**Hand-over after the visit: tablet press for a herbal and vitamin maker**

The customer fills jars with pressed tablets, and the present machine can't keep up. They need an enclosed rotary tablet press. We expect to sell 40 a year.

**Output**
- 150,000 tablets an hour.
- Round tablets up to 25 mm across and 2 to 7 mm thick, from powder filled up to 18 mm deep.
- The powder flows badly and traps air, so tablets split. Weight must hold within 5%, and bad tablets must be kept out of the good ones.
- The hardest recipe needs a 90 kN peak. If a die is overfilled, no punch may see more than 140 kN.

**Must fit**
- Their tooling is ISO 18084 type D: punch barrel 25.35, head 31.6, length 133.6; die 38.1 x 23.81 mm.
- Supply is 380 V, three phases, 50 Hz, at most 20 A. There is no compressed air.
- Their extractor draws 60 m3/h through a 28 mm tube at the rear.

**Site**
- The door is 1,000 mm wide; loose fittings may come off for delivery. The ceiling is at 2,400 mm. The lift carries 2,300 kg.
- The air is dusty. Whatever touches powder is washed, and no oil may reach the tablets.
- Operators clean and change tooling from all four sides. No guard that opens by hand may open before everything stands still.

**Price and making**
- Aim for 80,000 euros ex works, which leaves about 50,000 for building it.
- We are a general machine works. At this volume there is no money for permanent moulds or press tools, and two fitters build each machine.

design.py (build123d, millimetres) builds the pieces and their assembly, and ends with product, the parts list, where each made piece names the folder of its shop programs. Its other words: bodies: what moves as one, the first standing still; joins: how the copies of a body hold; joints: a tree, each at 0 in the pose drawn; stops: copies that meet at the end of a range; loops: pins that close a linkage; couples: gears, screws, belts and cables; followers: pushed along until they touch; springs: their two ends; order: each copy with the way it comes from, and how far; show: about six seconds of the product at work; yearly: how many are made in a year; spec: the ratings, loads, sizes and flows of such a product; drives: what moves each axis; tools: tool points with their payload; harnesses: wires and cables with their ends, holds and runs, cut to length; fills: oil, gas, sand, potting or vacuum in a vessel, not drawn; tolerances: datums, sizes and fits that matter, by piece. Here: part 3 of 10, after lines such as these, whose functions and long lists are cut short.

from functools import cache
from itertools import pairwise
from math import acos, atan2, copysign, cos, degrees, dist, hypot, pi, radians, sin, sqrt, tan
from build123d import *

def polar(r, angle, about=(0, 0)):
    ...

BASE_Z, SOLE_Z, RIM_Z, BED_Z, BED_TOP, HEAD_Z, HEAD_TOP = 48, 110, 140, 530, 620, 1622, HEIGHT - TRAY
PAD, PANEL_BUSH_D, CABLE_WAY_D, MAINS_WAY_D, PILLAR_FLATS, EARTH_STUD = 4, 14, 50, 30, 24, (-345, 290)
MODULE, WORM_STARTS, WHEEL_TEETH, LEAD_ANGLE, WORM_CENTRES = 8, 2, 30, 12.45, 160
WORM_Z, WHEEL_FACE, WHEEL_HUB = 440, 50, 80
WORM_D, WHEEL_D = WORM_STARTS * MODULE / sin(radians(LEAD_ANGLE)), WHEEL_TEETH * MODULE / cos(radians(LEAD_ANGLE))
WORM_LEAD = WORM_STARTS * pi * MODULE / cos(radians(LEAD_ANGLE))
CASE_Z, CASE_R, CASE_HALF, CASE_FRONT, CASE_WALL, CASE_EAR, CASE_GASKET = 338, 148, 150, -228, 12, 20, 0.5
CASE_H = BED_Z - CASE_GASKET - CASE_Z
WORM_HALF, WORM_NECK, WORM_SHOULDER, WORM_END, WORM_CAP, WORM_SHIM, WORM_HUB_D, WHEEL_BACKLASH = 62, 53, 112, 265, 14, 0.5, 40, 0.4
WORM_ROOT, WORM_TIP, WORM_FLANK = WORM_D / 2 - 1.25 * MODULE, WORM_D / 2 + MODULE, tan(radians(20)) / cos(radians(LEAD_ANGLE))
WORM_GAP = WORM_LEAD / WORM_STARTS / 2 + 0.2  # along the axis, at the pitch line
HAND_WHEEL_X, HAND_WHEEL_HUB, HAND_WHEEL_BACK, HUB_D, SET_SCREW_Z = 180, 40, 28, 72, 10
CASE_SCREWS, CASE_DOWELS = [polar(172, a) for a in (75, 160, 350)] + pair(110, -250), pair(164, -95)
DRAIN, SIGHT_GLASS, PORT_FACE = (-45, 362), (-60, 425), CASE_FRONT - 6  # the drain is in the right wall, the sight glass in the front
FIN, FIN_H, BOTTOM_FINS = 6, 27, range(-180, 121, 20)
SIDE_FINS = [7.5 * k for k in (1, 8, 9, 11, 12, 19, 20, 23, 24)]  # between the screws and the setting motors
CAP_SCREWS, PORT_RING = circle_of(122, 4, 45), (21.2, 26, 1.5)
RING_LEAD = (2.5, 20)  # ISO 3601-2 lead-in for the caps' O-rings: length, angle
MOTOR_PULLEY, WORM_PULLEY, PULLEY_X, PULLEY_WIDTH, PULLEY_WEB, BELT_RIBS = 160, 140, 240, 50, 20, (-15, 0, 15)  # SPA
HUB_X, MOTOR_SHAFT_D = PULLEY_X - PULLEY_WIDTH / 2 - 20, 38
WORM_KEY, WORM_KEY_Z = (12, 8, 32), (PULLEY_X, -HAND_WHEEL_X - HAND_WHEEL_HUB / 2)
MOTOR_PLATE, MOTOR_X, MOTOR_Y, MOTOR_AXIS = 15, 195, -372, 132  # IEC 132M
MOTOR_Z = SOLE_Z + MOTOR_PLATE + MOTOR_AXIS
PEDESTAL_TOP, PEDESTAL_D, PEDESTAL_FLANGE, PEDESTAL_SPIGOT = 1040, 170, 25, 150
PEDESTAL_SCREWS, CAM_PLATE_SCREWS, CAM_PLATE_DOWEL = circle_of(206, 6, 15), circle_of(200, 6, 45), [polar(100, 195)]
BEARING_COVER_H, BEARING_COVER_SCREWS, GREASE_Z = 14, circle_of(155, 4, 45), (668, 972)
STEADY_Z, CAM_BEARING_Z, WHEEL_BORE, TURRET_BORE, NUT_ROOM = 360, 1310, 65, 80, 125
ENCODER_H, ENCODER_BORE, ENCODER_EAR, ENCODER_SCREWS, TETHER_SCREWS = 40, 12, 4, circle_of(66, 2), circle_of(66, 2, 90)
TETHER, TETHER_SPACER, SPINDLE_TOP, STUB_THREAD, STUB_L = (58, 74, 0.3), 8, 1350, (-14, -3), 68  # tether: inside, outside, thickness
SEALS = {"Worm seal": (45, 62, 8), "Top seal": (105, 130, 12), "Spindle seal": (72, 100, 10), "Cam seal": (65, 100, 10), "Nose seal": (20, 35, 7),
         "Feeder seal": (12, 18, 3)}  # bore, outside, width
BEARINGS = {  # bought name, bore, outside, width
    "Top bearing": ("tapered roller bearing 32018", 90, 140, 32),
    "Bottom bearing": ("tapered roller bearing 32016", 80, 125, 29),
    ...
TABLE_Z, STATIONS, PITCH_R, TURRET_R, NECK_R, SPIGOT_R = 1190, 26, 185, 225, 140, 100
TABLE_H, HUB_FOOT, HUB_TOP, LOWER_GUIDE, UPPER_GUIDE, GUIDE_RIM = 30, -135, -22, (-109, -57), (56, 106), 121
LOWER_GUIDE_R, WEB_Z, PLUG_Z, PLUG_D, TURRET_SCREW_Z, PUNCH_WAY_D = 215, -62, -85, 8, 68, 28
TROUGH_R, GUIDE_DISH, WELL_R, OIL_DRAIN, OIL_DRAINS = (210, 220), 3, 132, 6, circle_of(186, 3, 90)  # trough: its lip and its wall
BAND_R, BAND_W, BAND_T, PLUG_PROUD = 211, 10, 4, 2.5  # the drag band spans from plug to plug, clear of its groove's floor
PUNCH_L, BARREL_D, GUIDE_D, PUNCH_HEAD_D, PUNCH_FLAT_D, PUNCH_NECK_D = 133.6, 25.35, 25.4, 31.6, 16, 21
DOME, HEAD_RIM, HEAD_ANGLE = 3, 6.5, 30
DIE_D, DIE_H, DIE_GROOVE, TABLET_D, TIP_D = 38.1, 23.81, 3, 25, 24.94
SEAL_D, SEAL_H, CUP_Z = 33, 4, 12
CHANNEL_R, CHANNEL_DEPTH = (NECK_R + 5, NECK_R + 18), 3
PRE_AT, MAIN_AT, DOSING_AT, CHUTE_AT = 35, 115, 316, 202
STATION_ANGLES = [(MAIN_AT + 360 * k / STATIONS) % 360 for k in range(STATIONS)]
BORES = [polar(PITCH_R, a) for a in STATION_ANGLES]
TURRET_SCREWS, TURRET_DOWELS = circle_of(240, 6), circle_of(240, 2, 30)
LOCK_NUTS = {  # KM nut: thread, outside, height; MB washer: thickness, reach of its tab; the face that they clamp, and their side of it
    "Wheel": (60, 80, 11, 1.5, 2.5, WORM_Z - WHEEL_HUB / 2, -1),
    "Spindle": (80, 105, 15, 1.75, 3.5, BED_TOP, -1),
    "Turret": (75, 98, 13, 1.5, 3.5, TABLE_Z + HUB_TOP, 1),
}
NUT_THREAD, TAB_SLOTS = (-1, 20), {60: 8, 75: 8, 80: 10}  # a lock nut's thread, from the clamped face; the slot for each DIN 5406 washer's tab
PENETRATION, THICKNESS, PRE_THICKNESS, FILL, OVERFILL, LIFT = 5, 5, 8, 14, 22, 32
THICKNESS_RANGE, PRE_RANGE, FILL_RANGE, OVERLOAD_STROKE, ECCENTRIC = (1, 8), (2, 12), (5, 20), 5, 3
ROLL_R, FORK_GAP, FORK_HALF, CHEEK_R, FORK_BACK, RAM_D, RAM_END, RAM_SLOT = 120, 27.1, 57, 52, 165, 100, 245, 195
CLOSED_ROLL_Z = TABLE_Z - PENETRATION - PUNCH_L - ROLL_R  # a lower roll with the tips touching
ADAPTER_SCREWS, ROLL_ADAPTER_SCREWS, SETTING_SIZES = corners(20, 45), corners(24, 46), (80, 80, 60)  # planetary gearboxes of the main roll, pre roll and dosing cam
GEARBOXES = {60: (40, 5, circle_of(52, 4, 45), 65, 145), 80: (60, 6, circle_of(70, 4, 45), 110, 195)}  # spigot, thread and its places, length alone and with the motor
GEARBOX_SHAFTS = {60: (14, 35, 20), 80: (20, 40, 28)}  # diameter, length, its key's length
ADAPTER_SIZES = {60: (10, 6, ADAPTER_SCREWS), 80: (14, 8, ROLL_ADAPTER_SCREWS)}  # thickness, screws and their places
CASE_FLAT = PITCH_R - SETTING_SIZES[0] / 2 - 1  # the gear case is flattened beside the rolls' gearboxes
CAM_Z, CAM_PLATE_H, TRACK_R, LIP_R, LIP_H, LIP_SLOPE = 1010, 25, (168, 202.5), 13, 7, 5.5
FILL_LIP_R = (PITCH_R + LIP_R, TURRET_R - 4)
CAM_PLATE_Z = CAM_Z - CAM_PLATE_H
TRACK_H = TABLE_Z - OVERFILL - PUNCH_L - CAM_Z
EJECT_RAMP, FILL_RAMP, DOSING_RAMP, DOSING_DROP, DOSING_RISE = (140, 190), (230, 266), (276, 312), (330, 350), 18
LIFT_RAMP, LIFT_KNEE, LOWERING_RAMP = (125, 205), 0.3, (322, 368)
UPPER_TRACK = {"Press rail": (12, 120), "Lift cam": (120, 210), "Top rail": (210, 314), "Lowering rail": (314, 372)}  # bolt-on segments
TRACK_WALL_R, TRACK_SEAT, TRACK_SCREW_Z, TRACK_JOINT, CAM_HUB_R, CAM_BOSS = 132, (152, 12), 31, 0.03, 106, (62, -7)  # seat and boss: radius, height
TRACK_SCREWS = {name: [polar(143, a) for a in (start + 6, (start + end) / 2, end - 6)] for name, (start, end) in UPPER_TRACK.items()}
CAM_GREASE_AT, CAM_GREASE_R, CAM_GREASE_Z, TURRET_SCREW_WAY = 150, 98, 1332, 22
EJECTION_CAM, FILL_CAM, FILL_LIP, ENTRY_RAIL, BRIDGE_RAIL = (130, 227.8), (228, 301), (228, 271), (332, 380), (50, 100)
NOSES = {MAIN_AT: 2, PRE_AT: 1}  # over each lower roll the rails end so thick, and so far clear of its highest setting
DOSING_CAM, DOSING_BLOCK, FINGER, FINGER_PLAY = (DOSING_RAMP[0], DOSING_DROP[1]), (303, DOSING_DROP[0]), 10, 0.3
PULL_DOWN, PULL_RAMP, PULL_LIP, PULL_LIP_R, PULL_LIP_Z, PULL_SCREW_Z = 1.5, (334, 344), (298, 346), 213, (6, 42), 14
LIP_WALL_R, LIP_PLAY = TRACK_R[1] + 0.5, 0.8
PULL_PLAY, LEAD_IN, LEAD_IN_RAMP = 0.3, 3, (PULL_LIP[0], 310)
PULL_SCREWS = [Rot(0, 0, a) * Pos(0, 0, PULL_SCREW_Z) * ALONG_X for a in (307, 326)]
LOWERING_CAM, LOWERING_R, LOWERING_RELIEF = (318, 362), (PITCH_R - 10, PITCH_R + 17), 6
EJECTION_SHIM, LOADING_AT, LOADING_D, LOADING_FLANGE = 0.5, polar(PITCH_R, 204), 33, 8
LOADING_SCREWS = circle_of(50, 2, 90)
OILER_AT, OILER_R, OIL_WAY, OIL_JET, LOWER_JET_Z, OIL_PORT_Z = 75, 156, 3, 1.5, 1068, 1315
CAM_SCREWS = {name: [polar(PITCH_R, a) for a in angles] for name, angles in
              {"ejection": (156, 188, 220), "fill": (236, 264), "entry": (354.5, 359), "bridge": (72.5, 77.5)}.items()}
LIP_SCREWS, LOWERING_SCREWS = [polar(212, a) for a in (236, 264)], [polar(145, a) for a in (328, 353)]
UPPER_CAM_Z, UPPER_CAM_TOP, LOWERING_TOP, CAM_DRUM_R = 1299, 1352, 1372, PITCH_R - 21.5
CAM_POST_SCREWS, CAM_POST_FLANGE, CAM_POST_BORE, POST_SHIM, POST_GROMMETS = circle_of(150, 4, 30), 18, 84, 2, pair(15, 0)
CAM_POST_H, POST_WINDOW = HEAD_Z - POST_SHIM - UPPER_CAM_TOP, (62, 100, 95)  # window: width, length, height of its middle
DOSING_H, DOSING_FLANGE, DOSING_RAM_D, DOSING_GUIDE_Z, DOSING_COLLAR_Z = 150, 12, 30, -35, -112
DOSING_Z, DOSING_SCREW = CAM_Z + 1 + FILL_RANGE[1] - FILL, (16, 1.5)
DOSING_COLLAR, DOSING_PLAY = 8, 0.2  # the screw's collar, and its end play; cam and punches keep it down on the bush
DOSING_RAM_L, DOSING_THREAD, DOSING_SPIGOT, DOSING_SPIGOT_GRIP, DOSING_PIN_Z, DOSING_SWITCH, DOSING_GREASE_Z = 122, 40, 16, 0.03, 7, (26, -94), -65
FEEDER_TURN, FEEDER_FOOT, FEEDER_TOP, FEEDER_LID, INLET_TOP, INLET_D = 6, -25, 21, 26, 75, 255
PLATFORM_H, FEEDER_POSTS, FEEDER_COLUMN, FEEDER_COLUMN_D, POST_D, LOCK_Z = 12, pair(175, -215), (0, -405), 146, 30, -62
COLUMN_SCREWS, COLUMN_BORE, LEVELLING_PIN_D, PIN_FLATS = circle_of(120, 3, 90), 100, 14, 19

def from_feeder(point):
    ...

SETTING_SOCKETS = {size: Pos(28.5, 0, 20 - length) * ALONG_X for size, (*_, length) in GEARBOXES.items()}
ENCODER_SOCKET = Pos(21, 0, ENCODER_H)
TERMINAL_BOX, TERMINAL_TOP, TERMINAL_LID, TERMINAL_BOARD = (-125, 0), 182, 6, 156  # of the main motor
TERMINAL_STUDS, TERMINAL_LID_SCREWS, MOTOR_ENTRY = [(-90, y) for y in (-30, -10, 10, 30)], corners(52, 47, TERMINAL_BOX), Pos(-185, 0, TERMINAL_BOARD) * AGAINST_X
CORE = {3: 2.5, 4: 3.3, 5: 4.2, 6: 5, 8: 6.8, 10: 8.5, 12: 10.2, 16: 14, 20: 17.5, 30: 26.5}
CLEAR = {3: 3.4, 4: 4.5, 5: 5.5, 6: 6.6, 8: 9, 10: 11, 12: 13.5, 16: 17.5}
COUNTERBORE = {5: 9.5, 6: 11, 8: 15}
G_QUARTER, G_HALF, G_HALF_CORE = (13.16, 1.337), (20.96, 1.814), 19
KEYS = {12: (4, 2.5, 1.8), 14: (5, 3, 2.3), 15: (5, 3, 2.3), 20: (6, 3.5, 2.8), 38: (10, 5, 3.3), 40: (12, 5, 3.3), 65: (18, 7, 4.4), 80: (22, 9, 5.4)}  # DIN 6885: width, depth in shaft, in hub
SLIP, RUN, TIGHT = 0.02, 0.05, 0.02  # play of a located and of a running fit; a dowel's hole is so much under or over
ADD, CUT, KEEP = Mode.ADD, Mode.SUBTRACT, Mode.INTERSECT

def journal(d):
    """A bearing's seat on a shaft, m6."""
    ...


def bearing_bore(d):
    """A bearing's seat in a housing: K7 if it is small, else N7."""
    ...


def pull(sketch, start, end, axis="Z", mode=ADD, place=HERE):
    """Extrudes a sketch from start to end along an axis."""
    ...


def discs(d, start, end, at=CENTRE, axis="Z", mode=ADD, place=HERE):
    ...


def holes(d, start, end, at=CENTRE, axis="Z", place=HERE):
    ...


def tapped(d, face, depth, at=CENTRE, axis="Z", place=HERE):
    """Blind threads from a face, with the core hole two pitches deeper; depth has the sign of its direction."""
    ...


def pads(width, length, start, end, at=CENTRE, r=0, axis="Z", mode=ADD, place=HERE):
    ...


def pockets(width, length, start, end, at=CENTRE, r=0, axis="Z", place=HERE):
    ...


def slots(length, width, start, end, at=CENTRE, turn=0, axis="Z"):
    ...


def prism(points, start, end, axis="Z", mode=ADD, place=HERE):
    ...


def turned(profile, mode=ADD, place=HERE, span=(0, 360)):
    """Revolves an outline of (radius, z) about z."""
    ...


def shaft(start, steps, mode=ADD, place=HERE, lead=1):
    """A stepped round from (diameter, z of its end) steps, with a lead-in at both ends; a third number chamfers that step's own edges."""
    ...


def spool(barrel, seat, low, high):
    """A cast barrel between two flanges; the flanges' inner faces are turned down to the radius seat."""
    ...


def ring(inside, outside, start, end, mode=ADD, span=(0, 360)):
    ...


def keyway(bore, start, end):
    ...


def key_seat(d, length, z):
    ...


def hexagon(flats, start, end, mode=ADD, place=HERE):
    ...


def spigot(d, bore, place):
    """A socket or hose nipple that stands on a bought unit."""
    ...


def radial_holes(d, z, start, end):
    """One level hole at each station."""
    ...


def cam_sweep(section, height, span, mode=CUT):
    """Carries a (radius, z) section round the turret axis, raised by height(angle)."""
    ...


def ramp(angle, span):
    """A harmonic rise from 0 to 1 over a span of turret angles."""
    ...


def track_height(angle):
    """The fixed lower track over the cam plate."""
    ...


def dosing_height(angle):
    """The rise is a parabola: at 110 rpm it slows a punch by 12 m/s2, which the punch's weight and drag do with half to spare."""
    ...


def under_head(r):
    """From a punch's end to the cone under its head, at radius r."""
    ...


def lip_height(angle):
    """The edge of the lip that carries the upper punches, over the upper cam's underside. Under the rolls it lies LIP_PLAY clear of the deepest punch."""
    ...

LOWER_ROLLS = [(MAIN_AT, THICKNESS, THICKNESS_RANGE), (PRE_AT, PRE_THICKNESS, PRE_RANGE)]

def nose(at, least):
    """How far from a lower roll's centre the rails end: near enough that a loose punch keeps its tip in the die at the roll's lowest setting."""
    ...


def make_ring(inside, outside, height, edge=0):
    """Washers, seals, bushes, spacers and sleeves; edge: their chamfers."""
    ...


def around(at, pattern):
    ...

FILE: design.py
def make_terminal_lid():
    with BuildPart() as lid:
        pads(120, 110, 0, TERMINAL_LID, [TERMINAL_BOX], 10)
        holes(CLEAR[5], 0, TERMINAL_LID, TERMINAL_LID_SCREWS)
    return lid.part


def make_main_motor_shaft():
    with BuildPart() as rotor:
        shaft(-59.9, [(40, 0), (MOTOR_SHAFT_D, 80)])
        key_seat(MOTOR_SHAFT_D, 50, PULLEY_X - MOTOR_X)
    return rotor.part


def v_groove(pitch_d, middle, depth):
    """An SPA section, 11 wide at the pitch line, from the rim to a depth under that line."""
    slope, r = tan(radians(19)), pitch_d / 2
    return [(r + h, middle + side * (5.5 + h * slope)) for h, side in ((2.75, -1), (-depth, -1), (-depth, 1), (2.75, 1))]


def pulley_dish(pitch_d):
    """The cast hollow between a pulley's hub and rim."""
    hub, rim, web = HUB_D / 2 - 2, pitch_d / 2 - 20, PULLEY_WEB - PULLEY_WIDTH / 2
    turned([(hub - 2, PULLEY_WIDTH), (hub, web, 6), (rim, web, 6), (rim + 2, PULLEY_WIDTH)], CUT)


def make_pulley(pitch_d, bore):
    rim, half, hub = pitch_d / 2 + 2.75, PULLEY_WIDTH / 2, HUB_X - PULLEY_X
    with BuildPart() as pulley:
        grooves = [point for z in BELT_RIBS for point in v_groove(pitch_d, z, 11)]
        turned([(0, hub), (HUB_D / 2, hub), (HUB_D / 2, -half, 2), (rim, -half), *grooves, (rim, half), (0, half)])
        pulley_dish(pitch_d)
        shaft(hub, [(bore, half)], CUT)
        keyway(bore, hub, half)
        holes(8, 0, HUB_D / 2, [(0, hub + SET_SCREW_Z)], "Y")
    return pulley.part


def make_belt():
    """Three banded SPA ribs, from the motor pulley at the origin to the worm pulley on +x."""
    span = hypot(MOTOR_Y + WORM_CENTRES, WORM_Z - MOTOR_Z)
    leave = degrees(acos((MOTOR_PULLEY - WORM_PULLEY) / 2 / span))

    def section(d):
        ribs = [p for z in BELT_RIBS for groove in [v_groove(d, z, 7)] for p in [(d / 2 + 3.5, groove[0][1]), *groove, (d / 2 + 3.5, groove[3][1])]]
        return ribs[1:-1] + [(d / 2 + 5.5, ribs[-1][1]), (d / 2 + 5.5, ribs[0][1])]
    with BuildPart() as belt:
        turned(section(MOTOR_PULLEY), span=(leave, 360 - leave))
        for side in (-1, 1):
            prism(section(MOTOR_PULLEY), 0, -side * span * sin(radians(leave)), "Y", place=Rot(0, 0, side * leave))
        turned(section(WORM_PULLEY), place=Pos(span, 0), span=(-leave, leave))
    return belt.part


def case_plan(inset, half):
    """The wheel's drum and the worm's trough, seen from above."""
    with BuildSketch(mode=Mode.PRIVATE) as plan:
        Circle(CASE_R - inset)
        with Locations((0, (CASE_FRONT + inset) / 2)):
            RectangleRounded(2 * half, -CASE_FRONT - inset, 14)
        with Locations(*[Rot(0, 0, a) * Pos(CASE_FLAT, 0) for a in (MAIN_AT, PRE_AT)]):
            Rectangle(CASE_WALL, CASE_R, align=(Align.MIN, Align.CENTER), mode=CUT)
    return plan.sketch


def case_ears(start, end):
    discs(60, start, end, CASE_SCREWS)
    discs(46, start, end, CASE_DOWELS)


@cache
def gear_case_casting():
    axis = [(-WORM_CENTRES, WORM_Z - CASE_Z)]
    with BuildPart() as case:
        pull(case_plan(0, CASE_HALF - PAD), 0, CASE_H)
        fillet(case.edges().group_by(Axis.Z)[0], 8)
        case_ears(BED_Z - CASE_EAR - CASE_Z - 1, CASE_H)
        for side in (-1, 1):
            discs(144, side * (WORM_SHOULDER - 2), side * CASE_HALF, axis, "X")
        discs(36, PORT_FACE, CASE_FRONT, [SIGHT_GLASS], "Y", place=Pos(0, 0, -CASE_Z))
        discs(36, WORM_SHOULDER, CASE_HALF, [DRAIN], "X", place=Pos(0, 0, -CASE_Z))
        with BuildSketch(mode=Mode.PRIVATE) as fins:  # in the gear fan's draught
            with Locations(*[(0, y) for y in BOTTOM_FINS]):
                Rectangle(2 * CASE_R, FIN)
            add(case_plan(10, CASE_HALF - PAD - 10), mode=KEEP)
        pull(fins.sketch, -FIN_H, 0)
        for angle in SIDE_FINS:
            pads(FIN_H, FIN, 10, CASE_H - 2 * CASE_EAR, [(CASE_R + FIN_H / 2 - 4, 0)], place=Rot(0, 0, angle))
        pull(case_plan(CASE_WALL, WORM_SHOULDER - 2), CASE_WALL, CASE_H, mode=CUT)
        discs(116, CASE_WALL, STEADY_Z + 20 - CASE_Z)
        fillet([e for e in case.edges() if all(abs(e.position_at(u).Z - CASE_WALL) < 0.01 for u in (0, 0.3, 1))], 4)
        holes(76, CASE_WALL, CASE_H)
        holes(90, -CASE_HALF, CASE_HALF, axis, "X")
    return case.part


def make_gear_case():
    axis, seat = [(-WORM_CENTRES, WORM_Z - CASE_Z)], BED_Z - CASE_EAR - CASE_Z
    bore, (lead, angle) = bearing_bore(BEARINGS["Worm bearing"][2]), RING_LEAD
    mouth = [(0, CASE_HALF - lead), (bore / 2, CASE_HALF - lead), (bore / 2 + lead * tan(radians(angle)), CASE_HALF), (0, CASE_HALF)]
    with BuildPart() as case:
        add(gear_case_casting())
        holes(CLEAR[12], seat, CASE_H, CASE_SCREWS)
        holes(24, seat - 1, seat, CASE_SCREWS)
        holes(10 - TIGHT, seat - 1, CASE_H, CASE_DOWELS)
        holes(bearing_bore(BEARINGS["Steady bearing"][2]), STEADY_Z - CASE_Z, CASE_H)
        holes(bore, -CASE_HALF, CASE_HALF, axis, "X")
        for side in (-1, 1):
            turned(mouth, CUT, Pos(0, *axis[0]) * Rot(0, side * 90, 0))
            tapped(8, side * CASE_HALF, -side * 18, CAP_SCREWS, "X", Pos(0, *axis[0]))
        holes(G_HALF[0], PORT_FACE, CASE_FRONT + CASE_WALL + 1, [SIGHT_GLASS], "Y", Pos(0, 0, -CASE_Z))  # G1/2 ports
        holes(G_HALF[0], CASE_HALF - 16, CASE_HALF, [DRAIN], "X", Pos(0, 0, -CASE_Z))
        holes(G_HALF_CORE, WORM_SHOULDER, CASE_HALF, [DRAIN], "X", Pos(0, 0, -CASE_Z))
    return case.part


def make_case_gasket():
    with BuildPart() as gasket:
        pull(case_plan(0, CASE_HALF - PAD), 0, CASE_GASKET)
        case_ears(0, CASE_GASKET)
        pull(case_plan(CASE_WALL, WORM_SHOULDER - 2), 0, CASE_GASKET, mode=CUT)
        holes(CLEAR[12], 0, CASE_GASKET, CASE_SCREWS)
        holes(CLEAR[10], 0, CASE_GASKET, CASE_DOWELS)
    return gasket.part


def make_oil_plug():
    with BuildPart() as plug:
        shaft(-12, [(G_HALF[0], 0), (27, 4)])
        hexagon(10, -4, 4, CUT)
    return plug.part


def make_sight_glass():
    with BuildPart() as glass:
        shaft(-10, [(G_HALF[0], 0), (26, 2)])
        hexagon(24, 2, 8)
        holes(16, 6, 8)
        holes(15, -10, 3)
    return glass.part


def make_breather():
    """It unscrews for filling."""
    with BuildPart() as breather:
        shaft(-12, [(G_HALF[0], 0), (22, 18), (32, 32)])
        hexagon(27, 0, 8)
        holes(12, -12, 27)
    return breather.part


def worm_blank():
    seat, land, hub = journal(BEARINGS["Worm bearing"][1]), SEALS["Worm seal"][0] - SLIP, WORM_HUB_D - SLIP
    with BuildPart() as blank:
        shaft(-HAND_WHEEL_X - HAND_WHEEL_HUB, [(hub, -HAND_WHEEL_X), (land, -WORM_SHOULDER - 28, 1), (seat, -WORM_SHOULDER), (WORM_NECK, -WORM_HALF), (2 * WORM_TIP, WORM_HALF, 8),
                                               (WORM_NECK, WORM_SHOULDER), (seat, WORM_SHOULDER + 28), (land, HUB_X, 1), (hub, WORM_END)])
    return blank.part


def make_worm():
    """Two right-hand starts along z."""
    groove = [(r, 0, side * (WORM_GAP / 2 + (r - WORM_D / 2) * WORM_FLANK)) for r, side in ((WORM_ROOT, -1), (WORM_TIP + 1, -1), (WORM_TIP + 1, 1), (WORM_ROOT, 1))]
    turn = Solid.sweep(Face(Wire.make_polygon(groove)), Wire([Edge.make_helix(WORM_LEAD, WORM_LEAD, WORM_D / 2)]), is_frenet=True)
    with BuildPart() as worm:
        add(worm_blank())
        for start in range(WORM_STARTS):
            for k in range(-2, 2):
                add(turn.moved(Pos(0, 0, k * WORM_LEAD) * Rot(0, 0, 360 * start / WORM_STARTS)), mode=CUT)
        for z in WORM_KEY_Z:
            key_seat(WORM_HUB_D, WORM_KEY[2], z)
    return worm.part


def wheel_web():
    """The cast hollows on both sides of the worm wheel's web."""
    for side in (-1, 1):
        turned([(54, side * 50), (56, side * 11, 6), (92, side * 11, 6), (94, side * 50)], CUT)


def wheel_gap(z):
    """A tooth gap on -y, at the height z: what the worm's section there, a rack, sweeps as it rolls on the pitch circle."""
    rise, pitch_r, half = WORM_LEAD / 2 / pi, WORM_D / 2, (WORM_LEAD / WORM_STARTS / 2 + WHEEL_BACKLASH) / 2

    def rolled(x, u, at):
        """The rack's point (x, u) as the wheel sees it when it has moved to x = at."""
        return Vector(at, u - WORM_CENTRES, z).rotate(Axis.Z, degrees(2 * (x - at) / WHEEL_D))

    def flank(side, u):
        r = hypot(u, z)
        slope = rise * z / r**2 + side * WORM_FLANK * u / r
        return rolled(rise * atan2(z, u) + side * (half - (r - pitch_r) * WORM_FLANK), u, (u - pitch_r) / slope)

    low, tip, floor = pitch_r - MODULE, *(sqrt(r**2 - z**2) for r in (WORM_TIP, WORM_TIP + MODULE / 4))
    left, right = ([flank(side, low + (tip - low) * k / 5) for k in range(6)] for side in (-1, 1))
    root = Edge.make_three_point_arc(left[-1], rolled(rise * atan2(z, floor), floor, 0), right[-1])
    return Wire([Edge.make_spline(left, parameters=range(6)), root, Edge.make_spline(right[::-1], parameters=range(6)), Edge.make_line(right[0], left[0])])


def make_worm_wheel():
    """Its teeth wrap the worm, and bear on it along a line."""
    gap = Solid.make_loft([wheel_gap((WHEEL_FACE + 1) * k / 6) for k in range(-3, 4)])
    with BuildPart() as wheel:
        discs(WHEEL_D + 2 * MODULE, -WHEEL_FACE / 2, WHEEL_FACE / 2)
        with PolarLocations(0, WHEEL_TEETH):
            add(gap, mode=CUT)
        discs(120, -WHEEL_HUB / 2, WHEEL_HUB / 2)
        wheel_web()
        shaft(-WHEEL_HUB / 2, [(WHEEL_BORE, WHEEL_HUB / 2)], CUT)
        keyway(WHEEL_BORE, -WHEEL_HUB / 2, WHEEL_HUB / 2)
    return wheel.part


CAP_D, CAP_SEAL_Z = 142, -5


@cache
def make_worm_cap():
    _, _, bore, width = BEARINGS["Worm bearing"]
    _, seal, deep = SEALS["Worm seal"]
    spigot = CASE_HALF + WORM_SHIM - WORM_SHOULDER - width
    with BuildPart() as cap:
        shaft(-spigot, [(bearing_bore(bore) - RUN, 0), (CAP_D, WORM_CAP)])
        ring(bore - 4, bore, CAP_SEAL_Z - 1.7, CAP_SEAL_Z + 1.7, CUT)
        shaft(-spigot, [(86, 0), (48, WORM_CAP - deep), (seal, WORM_CAP)], CUT, lead=0.5)
        holes(CLEAR[8], 0, WORM_CAP, CAP_SCREWS)
    return cap.part


@cache
def make_worm_shim():
    """Its thickness sets the end play of the worm's bearings."""
    with BuildPart() as shim:
        ring(BEARINGS["Worm bearing"][2] + 1, CAP_D, -WORM_SHIM, 0)
        holes(CLEAR[8], -WORM_SHIM, 0, CAP_SCREWS)
    return shim.part


def make_hand_wheel():
    """A plain dished disc, with nothing to catch on while it spins."""
    hub = HAND_WHEEL_HUB
    with BuildPart() as wheel:
        turned([(0, 0), (HUB_D / 2, 0), (HUB_D / 2, HAND_WHEEL_BACK, 6), (80, HAND_WHEEL_BACK, 9), (80, hub + 10, 9), (64, hub + 10, 4), (54, hub, 6), (0, hub)])
        shaft(0, [(WORM_HUB_D, hub)], CUT)
        keyway(WORM_HUB_D, 0, hub)
        holes(8, 0, HUB_D / 2, [(0, SET_SCREW_Z)], "Y")
    return wheel.part


PEDESTAL_H, SHELF_H, BARREL_R, SHELF_R, FOOT_R, PEDESTAL_ROOM = PEDESTAL_TOP - BED_TOP, CAM_PLATE_Z - BED_TOP, 77, 112, 118, (59, 76, 324)  # the cast room: radius, foot, top
PEDESTAL_SPOOL, BAFFLE_D = (BARREL_R, 88, PEDESTAL_FLANGE, SHELF_H - PEDESTAL_FLANGE), 86


def make_pedestal():
    """Two baffles close round the spindle keep the grease at the bearings."""
    under = PEDESTAL_SPOOL[-1]
    (*_, low, low_h), (*_, high, high_h) = BEARINGS["Bottom bearing"], BEARINGS["Top bearing"]
    room, foot, top = PEDESTAL_ROOM
    with BuildPart() as pedestal:
        shaft(-5, [(PEDESTAL_SPIGOT - RUN, 0), (2 * FOOT_R, PEDESTAL_FLANGE)], lead=0)
        turned(spool(*PEDESTAL_SPOOL))
        shaft(under, [(2 * SHELF_R, SHELF_H), (PEDESTAL_D - 2 * RUN, PEDESTAL_H)], lead=0)
        chamfer([pedestal.edges().sort_by(Axis.Z)[end] for end in (0, -1)], 1)
        shaft(-5, [(bearing_bore(low), low_h), (low - 12, foot - 14), (BAFFLE_D, top + 14), (high - 14, PEDESTAL_H - high_h), (bearing_bore(high), PEDESTAL_H)], CUT)
        turned([(0, foot), (room, foot, 8), (room, top, 8), (0, top)], CUT)
        holes(CLEAR[12], 0, PEDESTAL_FLANGE, PEDESTAL_SCREWS)
        holes(10, under, SHELF_H, CAM_PLATE_SCREWS)
        holes(10 - TIGHT, under, SHELF_H, CAM_PLATE_DOWEL)
        tapped(5, PEDESTAL_H, -14, BEARING_COVER_SCREWS)
        for face, z in zip((BARREL_R, SHELF_R), GREASE_Z):
            holes(8, -face, 10 - face, [(0, z - BED_TOP)], "Y")  # M8x1
            holes(7, -face, 0, [(0, z - BED_TOP)], "Y")
    return pedestal.part


def make_bearing_cover():
    _, seal, deep = SEALS["Top seal"]
    with BuildPart() as cover:
        shaft(-3, [(bearing_bore(BEARINGS["Top bearing"][2]) - RUN, 0), (PEDESTAL_D - 2, BEARING_COVER_H)], lead=0.5)
        shaft(-3, [(seal + 3, -1), (seal - 10, BEARING_COVER_H - deep), (seal, BEARING_COVER_H)], CUT, lead=0.5)
        holes(CLEAR[5], 0, BEARING_COVER_H, BEARING_COVER_SCREWS)
    return cover.part


TURRET_KEY_Z = TABLE_Z + (HUB_FOOT + HUB_TOP) / 2


def nut_thread(name):
    """The two ends of a lock nut's thread on the spindle, lower one first."""
    *_, face, side = LOCK_NUTS[name]
    return sorted(face + side * h - STEADY_Z for h in NUT_THREAD)


def make_spindle():
    wheel, lower, upper = ([z + STEADY_Z for z in nut_thread(name)] for name in LOCK_NUTS)
    steps = [(50 - RUN, STEADY_Z - 2.15), (47, STEADY_Z), (journal(50), wheel[0]),
             (60, wheel[1], 1.5), (57, wheel[1] + 4), (WHEEL_BORE - SLIP, WORM_Z + WHEEL_HUB / 2, 1), (SEALS["Spindle seal"][0], lower[0], 1),
             (80, lower[1], 1.5), (77, lower[1] + 4), (journal(80), BED_TOP + 35, 1), (84, PEDESTAL_TOP - 36), (journal(90), PEDESTAL_TOP, 1),
             (SEALS["Top seal"][0], TABLE_Z + HUB_FOOT, 1), (TURRET_BORE - SLIP, upper[0] - 4, 1), (72, upper[0]), (75, upper[1], 1.5),
             (SEALS["Cam seal"][0], CAM_BEARING_Z, 0.8), (journal(60), CAM_BEARING_Z + 20, 1), (SEALS["Nose seal"][0], SPINDLE_TOP)]
    with BuildPart() as spindle:
        shaft(-7, [(d, z - STEADY_Z, *edge) for d, z, *edge in steps])
        key_seat(WHEEL_BORE, 63, WORM_Z - STEADY_Z)
        key_seat(TURRET_BORE, 90, TURRET_KEY_Z - STEADY_Z)
        tapped(8, SPINDLE_TOP - STEADY_Z, STUB_THREAD[0] - 2)
        for d, *_, tab, face, side in LOCK_NUTS.values():
            slots(NUT_THREAD[1] + TAB_SLOTS[d] + 2, TAB_SLOTS[d], d / 2 - tab - 0.3, d, [(0, face + side * NUT_THREAD[1] / 2 - STEADY_Z)], 90, "X")
    return spindle.part


def make_encoder_stub():
    """Screws into the spindle's nose, at z = 0, and the encoder's drag tightens it. With it out, the cam post slides off sideways."""
    with BuildPart() as stub:
        shaft(STUB_THREAD[0], [(8, STUB_THREAD[1]), (6.2, 0), (18, 4, 0.5), (ENCODER_BORE - SLIP, STUB_L)], lead=0.8)
        pockets(20, 4, STUB_L - 7, STUB_L, [(0, -7), (0, 7)])  # spanner flats
    return stub.part


def make_encoder_tether():
    """A spring ring, screwed to the encoder and, a quarter turn on, to the upper cam. It is stiff against turning, and gives 0.5 along the axis for under 1 N."""
    inside, outside, thick = TETHER
    with BuildPart() as tether:
        ring(inside, outside, 0, thick)
        holes(CLEAR[3], 0, thick, ENCODER_SCREWS + TETHER_SCREWS)
    return tether.part


def make_encoder():
    """It rides on the spindle's stub, clear of the upper cam; the tether under its ears keeps it from turning."""
    with BuildPart() as encoder:
        pads(74, 8, 0, ENCODER_EAR, r=3)
        shaft(0, [(36, 6), (58, ENCODER_H)])
        spigot(12, 8, ENCODER_SOCKET)  # M12 socket
        shaft(0, [(20.1, 10), (30.1, 30), (20.1, ENCODER_H)], CUT, lead=0.1)
        holes(3, 0, ENCODER_EAR, ENCODER_SCREWS)
    return encoder.part


def make_encoder_hub():
    with BuildPart() as hub:
        shaft(3, [(20, 10.05), (30, 29.95), (20, ENCODER_H + 0.5), (26, ENCODER_H + 9.5)], lead=0.5)
        holes(ENCODER_BORE, 0, ENCODER_H + 10)
        holes(4, 0, 13, [(0, ENCODER_H + 5)], "Y")
    return hub.part


# Turret and tooling

def make_lower_guide():
    low, high = LOWER_GUIDE
    with BuildPart() as guide:
        turned([(0, HUB_FOOT), (68, HUB_FOOT), (72, WEB_Z, 10), (138, WEB_Z, 10), (144, low), (LOWER_GUIDE_R, low), (LOWER_GUIDE_R, high), (NECK_R, high, 6),
                (NECK_R, -TABLE_H), (SPIGOT_R - SLIP, -TABLE_H), (SPIGOT_R - SLIP, HUB_TOP), (0, HUB_TOP)])
        shaft(HUB_FOOT, [(TURRET_BORE, HUB_TOP)], CUT)
        keyway(TURRET_BORE, HUB_FOOT, HUB_TOP)
        ring(2 * (BAND_R - PLUG_PROUD), 2 * LOWER_GUIDE_R, PLUG_Z - BAND_W / 2 - 0.1, PLUG_Z + BAND_W / 2 + 0.1, CUT)
        holes(GUIDE_D, low, high, BORES)
        holes(SEAL_D, high - SEAL_H, high, BORES)
        radial_holes(PLUG_D, PLUG_Z, PITCH_R, LOWER_GUIDE_R)
        holes(12, WEB_Z, -TABLE_H, TURRET_SCREWS)
        holes(OIL_DRAIN, WEB_Z, HUB_TOP, OIL_DRAINS)
        holes(10 + TIGHT, -TABLE_H - 16, -TABLE_H, TURRET_DOWELS)
    return guide.part

def make_die_table():
    with BuildPart() as table:
        shaft(-TABLE_H, [(2 * TURRET_R, 0)], lead=0.5)
        shaft(-TABLE_H, [(2 * SPIGOT_R, 0)], CUT)
        ring(2 * CHANNEL_R[0], 2 * CHANNEL_R[1], -CHANNEL_DEPTH, 0, CUT)  # channel that carries loose powder back to the feeder's plough
        holes(DIE_D, -DIE_H, 0, BORES)  # D die sockets
        holes(PUNCH_WAY_D, -TABLE_H, 0, BORES)
        radial_holes(10, -DIE_H / 2, PITCH_R, TURRET_R)
        holes(CLEAR[12], -TABLE_H, 0, TURRET_SCREWS)
        holes(10 - TIGHT, -TABLE_H, 0, TURRET_DOWELS)
    return table.part


def make_upper_guide():
    """At speed the lipped rim holds 0.19 l of spent oil. At rest that runs down the dished top into the turret's well, and through the lower guide's drains."""
    (low, high), (lip, wall) = UPPER_GUIDE, TROUGH_R
    with BuildPart() as guide:
        turned([(90, -6), (SPIGOT_R - SLIP, -6), (SPIGOT_R - SLIP, 0), (NECK_R, 0), (NECK_R, low, 10), (TURRET_R, low, 2), (TURRET_R, GUIDE_RIM),
                (lip, GUIDE_RIM), (lip, GUIDE_RIM - 3), (wall, GUIDE_RIM - 3, 2), (wall, high, 3), (WELL_R, high - GUIDE_DISH), (WELL_R, TURRET_SCREW_Z, 2), (90, TURRET_SCREW_Z)])
        holes(GUIDE_D, low, high, BORES)
        holes(SEAL_D, low, low + SEAL_H, BORES)
        holes(CLEAR[12], 0, high, TURRET_SCREWS)
        holes(10 + TIGHT, 0, 16, TURRET_DOWELS)
    return guide.part


def punch(tip):
    """A D punch with the flat of its head on z = 0; tip is the outline from the barrel to the cup's land."""
    head, neck, barrel, land = PUNCH_HEAD_D / 2, PUNCH_NECK_D / 2, BARREL_D / 2, TIP_D / 2 - 0.3
    with BuildPart() as tool:
        with BuildSketch(Plane.XZ):
            with BuildLine():
                Line((0, 0), (PUNCH_FLAT_D / 2, 0))
                TangentArc((PUNCH_FLAT_D / 2, 0), (head, DOME), tangent=(1, 0))
                Polyline((head, DOME), (head, HEAD_RIM), (neck, under_head(neck)), (neck, 20), (barrel, 23), *tip, (TIP_D / 2, PUNCH_L), (land, PUNCH_L))
                TangentArc((0, PUNCH_L - 1), (land, PUNCH_L), tangent=(1, 0))
                Line((0, PUNCH_L - 1), (0, 0))
            make_face()
        revolve(axis=Axis.Z)
    return tool.part


@cache
def make_upper_punch():
    return punch([(BARREL_D / 2, PUNCH_L - 20), (TIP_D / 2, PUNCH_L - 19.5)])


@cache
def make_lower_punch():
    return punch([(BARREL_D / 2, PUNCH_L - 30), (12, PUNCH_L - 29), (12, PUNCH_L - 6), (TIP_D / 2, PUNCH_L - 5)])


@cache
def make_die():
    r, waist = (DIE_D - SLIP) / 2, -DIE_H / 2
    with BuildPart() as die:
        turned([(0, 0), (r, 0), (r, waist + DIE_GROOVE), (r - DIE_GROOVE, waist, 1), (r, waist - DIE_GROOVE), (r, 1 - DIE_H), (r - 0.5, -DIE_H), (0, -DIE_H)])
        shaft(-DIE_H, [(TABLET_D, 0)], CUT, lead=0.5)
    return die.part


@cache
def make_die_lock():
    with BuildPart() as screw:
        turned([(0, -20), (1.25, -20), (5, -16.25), (5, 0), (0, 0)])
        hexagon(5, -5, 0, CUT)
    return screw.part


@cache
def make_drip_cup():
    grip = TIP_D / 2 - 0.3
    with BuildPart() as cup:
        turned([(grip, 0), (16, 0), (19, 6), (17.5, 6), (15.5, 2), (14, 2), (14, 5), (grip, 5)])
    return cup.part


@cache
def make_drag_plug():
    with BuildPart() as plug:
        shaft(0, [(PLUG_D - 0.2, BAND_R - PITCH_R - BARREL_D / 2)], lead=0.5)
    return plug.part


def make_drag_band():
    """Stretched by a ninth over the plugs, it presses each on its punch with about 40 N."""
    with BuildPart() as band:
        for r, mode in ((BAND_R + BAND_T, ADD), (BAND_R, CUT)):
            prism([polar(r, a) for a in STATION_ANGLES], -BAND_W / 2, BAND_W / 2, mode=mode)
    return band.part


# Cams

def make_cam_plate():
    with BuildPart() as plate:
        discs(2 * TURRET_R, 0, CAM_PLATE_H)
        prism([(-200, -90), (-200, -250, 20), (-75, -485, 30), (75, -485, 30), (200, -250, 20), (200, -90)], 0, CAM_PLATE_H, place=Rot(0, 0, FEEDER_TURN))
        for at in (MAIN_AT, PRE_AT):
            pockets(100, 220, 0, CAM_PLATE_H, [(PITCH_R + 22, 0)], 8, place=Rot(0, 0, at))
        holes(PEDESTAL_D, 0, CAM_PLATE_H)
        holes(CLEAR[10], 0, CAM_PLATE_H, CAM_PLATE_SCREWS)
        holes(10 + TIGHT, 0, CAM_PLATE_H, CAM_PLATE_DOWEL)
        holes(LOADING_D, 0, CAM_PLATE_H, [LOADING_AT])
        tapped(6, 0, 16, around(LOADING_AT, LOADING_SCREWS))
        holes(CLEAR[12], 0, CAM_PLATE_H, [polar(OILER_R, OILER_AT)])
        holes(CLEAR[8], 0, CAM_PLATE_H, sum(CAM_SCREWS.values(), LIP_SCREWS))
        holes(CLEAR[10], 0, CAM_PLATE_H, [from_feeder(p) for p in FEEDER_POSTS])
        holes(CLEAR[8], 0, CAM_PLATE_H, COLUMN_SCREWS, place=Rot(0, 0, FEEDER_TURN) * Pos(*FEEDER_COLUMN))
        dosing = Rot(0, 0, DOSING_AT) * Pos(PITCH_R, 0)
        holes(DOSING_RAM_D + 2, 0, CAM_PLATE_H, place=dosing)
        tapped(6, 0, 16, ADAPTER_SCREWS, place=dosing)
    return plate.part


def finger(play=0):
    """The dosing cam's two ramps, seen from above."""
    start, end = DOSING_CAM
    with BuildSketch(mode=Mode.PRIVATE) as plan:
        SlotArc(Edge.make_three_point_arc(*(polar(PITCH_R, a) for a in (start, DOSING_AT, end))), FINGER + 2 * play)
    return plan.sketch


def make_track(name, span):
    """A fixed length of the lower track. Toward a roll it ends in a nose that reaches over it, toward the dosing cam in a fork round its ramp."""
    inner, outer = TRACK_R
    with BuildPart() as cam:
        if name in ("ejection", "fill"):
            slope, low = (EJECT_RAMP, (span[0] - 2, EJECT_RAMP[0])) if name == "ejection" else (FILL_RAMP, (FILL_RAMP[1], span[1] + 2))
            ring(2 * inner, 2 * outer, 0, TRACK_H + OVERFILL, span=span)
            ring(2 * inner - 4, 2 * outer + 4, TRACK_H, TRACK_H + 30, CUT, low)
            cam_sweep([(inner - 2, 0), (outer + 2, 0), (outer + 2, 30), (inner - 2, 30)], track_height, slope)
        else:
            ring(2 * inner, 2 * outer, 0, TRACK_H, span=span)
        for at, _, (least, _) in LOWER_ROLLS:
            holes(2 * (ROLL_R + NOSES[at]), 120, 220, [(0, CLOSED_ROLL_Z - least - CAM_Z)], "X", Rot(0, 0, at))
            pockets(100, 2 * nose(at, least), 0, 60, [(PITCH_R, 0)], place=Rot(0, 0, at))
        tapped(8, 0, 14, CAM_SCREWS[name])
        if name in ("fill", "entry"):
            pull(finger(FINGER_PLAY), 0, TRACK_H + 1, mode=CUT)
        if name == "ejection":  # the lower punches go in and out through a plugged hole in its dwell
            discs(LOADING_D + 15, 0, TRACK_H + OVERFILL, [LOADING_AT])
            fillet([e for e in cam.edges().filter_by(Axis.Z) if dist(LOADING_AT, tuple(e.center())[:2]) < LOADING_D and round(hypot(e.center().X, e.center().Y), 1) in TRACK_R], 12)
            holes(LOADING_D, 0, TRACK_H + OVERFILL, [LOADING_AT])
            split(bisect_by=Plane.XY.offset(EJECTION_SHIM))
    return cam.part


def make_ejection_shim():
    """Its thickness brings the lower punches' tips level with the die table."""
    with BuildPart() as shim:
        ring(2 * TRACK_R[0] - 14, 2 * TRACK_R[1] + 14, 0, EJECTION_SHIM, span=(153, EJECTION_CAM[1]))
        holes(LOADING_D + 1, 0, EJECTION_SHIM, [LOADING_AT])
        holes(CLEAR[8], 0, EJECTION_SHIM, CAM_SCREWS["ejection"])
    return shim.part


def make_loading_plug():
    with BuildPart() as plug:
        shaft(-LOADING_FLANGE, [(66, 0), (LOADING_D - 0.2, CAM_PLATE_H + TRACK_H + OVERFILL)], lead=0.3)
        holes(CLEAR[6], -LOADING_FLANGE, 0, LOADING_SCREWS)
    return plug.part


OILER_FLATS, OILER_FOOT = 17, -CAM_PLATE_H - 15


def make_oiler():
    """Stands inside the lower track and jets oil along +x at the punch barrels."""
    jet = LOWER_JET_Z - CAM_Z
    with BuildPart() as oiler:
        shaft(OILER_FOOT, [(12, 5 - CAM_PLATE_H), (9.5, 9 - CAM_PLATE_H), (13, 0), (14, jet + 7)])
        hexagon(OILER_FLATS, 0, 12)
        tapped(6, OILER_FOOT, 8)
        holes(CORE[6], OILER_FOOT, jet + 2)
        holes(OIL_JET, 0, 8, [(0, jet)], "X")
    return oiler.part


def fill_lip_height(angle):
    return track_height(angle - 5) + under_head(LIP_R) + LIP_PLAY


def fill_lip_blank():
    edge, back = FILL_LIP_R
    with BuildPart() as blank:
        ring(2 * edge, 2 * back, 0, 70, span=FILL_LIP)
        cam_sweep([(edge - 2, 6), (TURRET_R, 6), (TURRET_R, 50), (edge - 2, 50)], fill_lip_height, (FILL_LIP[0] - 2, FILL_LIP[1] + 2))
    return blank.part


def head_way(height, span):
    """The room for the lower punches' heads under a lip."""
    edge, slope = FILL_LIP_R[0], tan(radians(HEAD_ANGLE))
    cam_sweep([(edge - 2, -70), (LIP_WALL_R, -70), (LIP_WALL_R, (edge - LIP_WALL_R) * slope), (edge - 2, 2 * slope)], height, (span[0] - 2, span[1] + 2))


def make_fill_cam_lip():
    """Reaches over the lower punches' heads and draws them down."""
    with BuildPart() as lip:
        add(fill_lip_blank())
        head_way(fill_lip_height, FILL_LIP)
        tapped(8, 0, 14, LIP_SCREWS)
    return lip.part


def make_dosing_cam():
    inner, outer = TRACK_R
    with BuildPart() as cam:
        ring(2 * inner, 2 * LIP_WALL_R, 0, 30, span=DOSING_BLOCK)
        pull(finger(), 0, 30)
        roots = [polar(PITCH_R + side * FINGER / 2, a) for side in (-1, 1) for a in DOSING_BLOCK]
        fillet([cam.edges().filter_by(Axis.Z).sort_by_distance((*root, 0))[0] for root in roots], 5.5)
        cam_sweep([(inner - 2, 0), (outer + 2, 0), (outer + 2, 30), (inner - 2, 30)], dosing_height, (DOSING_CAM[0] - 3, DOSING_CAM[1] + 4))
        for place in PULL_SCREWS:
            tapped(6, LIP_WALL_R, -13, place=place)
        holes(DOSING_SPIGOT, 0, 16, [polar(PITCH_R, DOSING_AT)])
        holes(5, inner - 1, outer + 1, [(0, DOSING_PIN_Z)], "X", Rot(0, 0, DOSING_AT))
    return cam.part


def pull_lip_height(angle):
    play = PULL_PLAY + LEAD_IN * (1 - ramp(angle, LEAD_IN_RAMP))
    return dosing_height(DOSING_AT) + under_head(LIP_R) + play - (PULL_PLAY + PULL_DOWN) * ramp(angle, PULL_RAMP)


def pull_lip_blank():
    with BuildPart() as blank:
        ring(2 * FILL_LIP_R[0], 2 * PULL_LIP_R, *PULL_LIP_Z, span=PULL_LIP)
    return blank.part


def make_pull_lip():
    """Rides on the dosing cam, keeps the heads on its crest, and sinks the measured fill below the table before the upper punch enters."""
    with BuildPart() as lip:
        add(pull_lip_blank())
        head_way(pull_lip_height, PULL_LIP)
        for place in PULL_SCREWS:
            holes(CLEAR[6], LIP_WALL_R - 1, PULL_LIP_R, place=place)
    return lip.part


def make_dosing_ram():
    """Its shoulder under the dosing cam is z = 0."""
    slot = CAM_PLATE_Z + DOSING_GUIDE_Z - DOSING_Z + sum(FILL_RANGE) / 2 - FILL
    with BuildPart() as ram:
        shaft(-DOSING_RAM_L, [(DOSING_RAM_D - RUN, 0), (DOSING_SPIGOT - 1, 2), (DOSING_SPIGOT + DOSING_SPIGOT_GRIP, 15)])
        holes(DOSING_SCREW[0], -DOSING_RAM_L, DOSING_THREAD - DOSING_RAM_L)
        holes(DOSING_SCREW[0] - DOSING_SCREW[1], -DOSING_RAM_L, DOSING_THREAD + 5 - DOSING_RAM_L)
        holes(5 - TIGHT, -DOSING_SPIGOT, DOSING_SPIGOT, [(0, DOSING_PIN_Z)], "X")
        slots(FILL_RANGE[1] - FILL_RANGE[0] + 8.05, 8.05, DOSING_RAM_D / 2 - 5, DOSING_RAM_D, [(0, slot)], 90, "X")
    return ram.part


DOSING_PLAN = [(38, 55, 8), (0, 56), (-38, 55, 8), (-38, -55, 8), (0, -56), (38, -55, 8)]  # drafted both ways from x = 0
DOSING_SPOOL = (28, 36, DOSING_FLANGE - DOSING_H, -DOSING_FLANGE)


def make_dosing_housing():
    seat, level = DOSING_SWITCH
    with BuildPart() as housing:
        turned(spool(*DOSING_SPOOL))
        for z in (-DOSING_FLANGE, -DOSING_H):
            prism(DOSING_PLAN, z, z + DOSING_FLANGE)
        shaft(-DOSING_H, [(38, DOSING_COLLAR_Z + DOSING_COLLAR + DOSING_PLAY), (DOSING_RAM_D, 0)], CUT, lead=0.5)
        holes(CLEAR[6], -DOSING_FLANGE, 0, ADAPTER_SCREWS)
        holes(6, -DOSING_H, DOSING_FLANGE - DOSING_H, ADAPTER_SCREWS)
        holes(8, 0, 30, [(0, DOSING_GUIDE_Z), (0, DOSING_GREASE_Z), (0, level)], "X")  # M8, and twice M8x1
        holes(16, seat, 30, [(0, level)], "X")
    return housing.part


def make_dosing_bush():
    return make_ring(26, 38.04, DOSING_H + DOSING_COLLAR_Z, 0.8)


SOCKET_D, ROLL_SOCKET_D, SOCKET_KEYS = GEARBOX_SHAFTS[60][0], GEARBOX_SHAFTS[80][0], {14: 23, 20: 32}


def motor_socket(d, z):
    """The keyed bore for a setting motor's shaft, with room for the slotting tool's chips."""
    holes(d, z, z + SOCKET_KEYS[d] + 7)
    keyway(d, z, z + SOCKET_KEYS[d])


def make_dosing_screw():
    """The underside of its collar is z = 0."""
    end = -DOSING_H - DOSING_COLLAR_Z + 2
    with BuildPart() as screw:
        shaft(end, [(26 - RUN, 0), (36, DOSING_COLLAR, 0.5), (13.5, 12), (DOSING_SCREW[0], 52, 1)])
        motor_socket(SOCKET_D, end)
    return screw.part


@cache
def make_motor_adapter(size):
    (pilot, d, places, *_), (thick, fixing, fixings) = GEARBOXES[size], ADAPTER_SIZES[size]
    with BuildPart() as adapter:
        pads(size, 110, -thick, 0, r=8)
        holes(pilot, -thick, 6 - thick)  # planetary 60 or 80 mount
        holes(GEARBOX_SHAFTS[size][0] + 10, -thick, 0)
        holes(CLEAR[d], -thick, 0, places)
        holes(COUNTERBORE[d], -d - 0.5, 0, places)
        holes(CLEAR[fixing], -thick, 0, fixings)
    return adapter.part


@cache
def make_setting_motor(size):
    pilot, d, places, gearbox, length = GEARBOXES[size]
    with BuildPart() as motor:
        shaft(-gearbox, [(size, 0), (pilot - 0.03, 3)], lead=0.5)
        pads(57, 57, -length, -gearbox, r=6)
        spigot(12, 8, SETTING_SOCKETS[size])  # M12 socket
        holes(GEARBOX_SHAFTS[size][0] + 0.1, -20, 3)
        holes(d, -2.5 * d, 0, places)
    return motor.part


@cache
def make_setting_motor_shaft(size):
    d, length, key = GEARBOX_SHAFTS[size]
    width, depth, _ = KEYS[d]
    with BuildPart() as output:
        shaft(-19.9, [(d, length)], lead=0.5)
        pads(width, width, length - 2.5 - key, length - 2.5, [(d / 2 - depth + width / 2, 0)])
    return output.part


def make_upper_cam():
    """The hub that carries the track's segments on its flange, and the spindle's top bearing between two seals."""
    top, seat, grease = (z - UPPER_CAM_Z for z in (UPPER_CAM_TOP, CAM_BEARING_Z, CAM_GREASE_Z))
    (flange, thick), (boss, foot), nipple = TRACK_SEAT, CAM_BOSS, Rot(0, 0, CAM_GREASE_AT)
    (_, _, outside, width), lower, upper = BEARINGS["Cam bearing"], SEALS["Cam seal"], SEALS["Nose seal"]
    with BuildPart() as cam:
        turned([(0, foot), (boss, foot), (boss, 0), (flange - SLIP, 0), (flange - SLIP, thick), (CAM_HUB_R, thick, 2), (CAM_HUB_R, top), (0, top)], place=Rot(0, 0, 90))
        shaft(foot, [(lower[1], foot + lower[2]), (bearing_bore(outside), seat - 2.65), (97.1, seat), (bearing_bore(outside), seat + width), (84, grease + 4),
                     (upper[0] + 4, top - 4 - upper[2]), (upper[1], top)], CUT)
        for d, end in ((8, top - 7), (7, top - 10), (OIL_WAY, grease)):  # M8x1 nipple; the grease goes down through the rollers, and its surplus past the lower seal
            holes(d, end, top, [(CAM_GREASE_R, 0)], place=nipple)
        holes(CORE[6], 0, CAM_HUB_R, [(0, grease)], "X", nipple)
        tapped(6, CAM_HUB_R, -7, [(0, grease)], "X", nipple)
        tapped(3, top, -9, TETHER_SCREWS)
        holes(TURRET_SCREW_WAY, 0, thick, TURRET_SCREWS)
        tapped(12, top, -26, CAM_POST_SCREWS)
        holes(8, 0, thick, sum(TRACK_SCREWS.values(), []))
    return cam.part


def track_span(name):
    start, end = UPPER_TRACK[name]
    return start + TRACK_JOINT, end - TRACK_JOINT


def track_wall(name, outer):
    """A segment of the upper track out to a radius. It stands on the upper cam's flange, and its skirt locates it on the flange's rim."""
    (flange, thick), top = TRACK_SEAT, UPPER_CAM_TOP - UPPER_CAM_Z
    with BuildPart() as wall:
        turned([(TRACK_WALL_R, thick), (flange, thick), (flange, 0), (outer, 0), (outer, top), (TRACK_WALL_R, top)], span=track_span(name))
        holes(CLEAR[8], thick, top, TRACK_SCREWS[name])
        holes(COUNTERBORE[8], TRACK_SCREW_Z, top, TRACK_SCREWS[name])
    return wall.part


def make_upper_track(name):
    """The punch heads hang on its lip. With the press rail and the rolls off, the upper forks drop out of their cylinders."""
    edge, rise, (start, end), top = PITCH_R - LIP_R, LIP_SLOPE * tan(radians(HEAD_ANGLE)), track_span(name), UPPER_CAM_TOP - UPPER_CAM_Z
    lip = [(CAM_DRUM_R - 3, -LIP_H), (edge, -LIP_H), (edge, 0), (edge - LIP_SLOPE, rise), (CAM_DRUM_R - 3, rise)]
    with BuildPart() as segment:
        add(track_wall(name, CAM_DRUM_R))
        for span in pairwise([start, *[a for a in LIFT_RAMP + LOWERING_RAMP if start < a < end], end]):
            if span in (LIFT_RAMP, LOWERING_RAMP):
                cam_sweep(lip, lip_height, span, ADD)
            else:
                turned([(r, z + lip_height(span[0])) for r, z in lip], span=span)
        if name == "Press rail":  # metered oil wells out on the lip, and the punch heads wipe it along
            tapped(6, top, -8, [polar(OILER_R, OILER_AT)])
            holes(OIL_WAY, OIL_PORT_Z - UPPER_CAM_Z - 2, top, [polar(OILER_R, OILER_AT)])
            holes(OIL_WAY - 0.5, OILER_R, CAM_DRUM_R + 1, [(0, OIL_PORT_Z - UPPER_CAM_Z)], "X", Rot(0, 0, OILER_AT))
        if name == "Lowering rail":
            tapped(8, top, -14, LOWERING_SCREWS)
    return segment.part


def make_lowering_cam():
    """Lies on the upper cam and pushes the punch heads down."""
    inner, outer = LOWERING_R

    def height(angle):
        return UPPER_CAM_Z - UPPER_CAM_TOP + lip_height(angle - 6) + under_head(LIP_R) + LIP_PLAY
    with BuildPart() as cam:
        top = LOWERING_TOP - UPPER_CAM_TOP
        turned([(132, 0), (inner - 13, 0), (inner - 13, LOWERING_RELIEF), (inner, LOWERING_RELIEF), (inner, -35), (outer, -35), (outer, top), (132, top)], span=LOWERING_CAM)
        cam_sweep([(inner - 0.5, -50), (outer + 2, -50), (outer + 2, 0), (inner - 0.5, 0)], height, (LOWERING_CAM[0] - 2, LOWERING_CAM[1] + 2))
        holes(CLEAR[8], 0, top, LOWERING_SCREWS)
    return cam.part


CAM_POST_D, CAM_POST_SPOOL = 180, (54, 63, CAM_POST_FLANGE, CAM_POST_H - CAM_POST_FLANGE)


def make_cam_post():
    """Holds the upper cam from the head, and houses the encoder."""
    width, length, level = POST_WINDOW
    with BuildPart() as post:
        turned(spool(*CAM_POST_SPOOL))
        for z in (0, CAM_POST_H - CAM_POST_FLANGE):
            discs(CAM_POST_D, z, z + CAM_POST_FLANGE)
        holes(CAM_POST_BORE, 0, CAM_POST_H)
        pockets(width, length, 0, 60, [(0, level)], 16, "Y")
        holes(CLEAR[12], 0, CAM_POST_FLANGE, CAM_POST_SCREWS)
        holes(12, CAM_POST_H - CAM_POST_FLANGE, CAM_POST_H, CAM_POST_SCREWS)
    return post.part
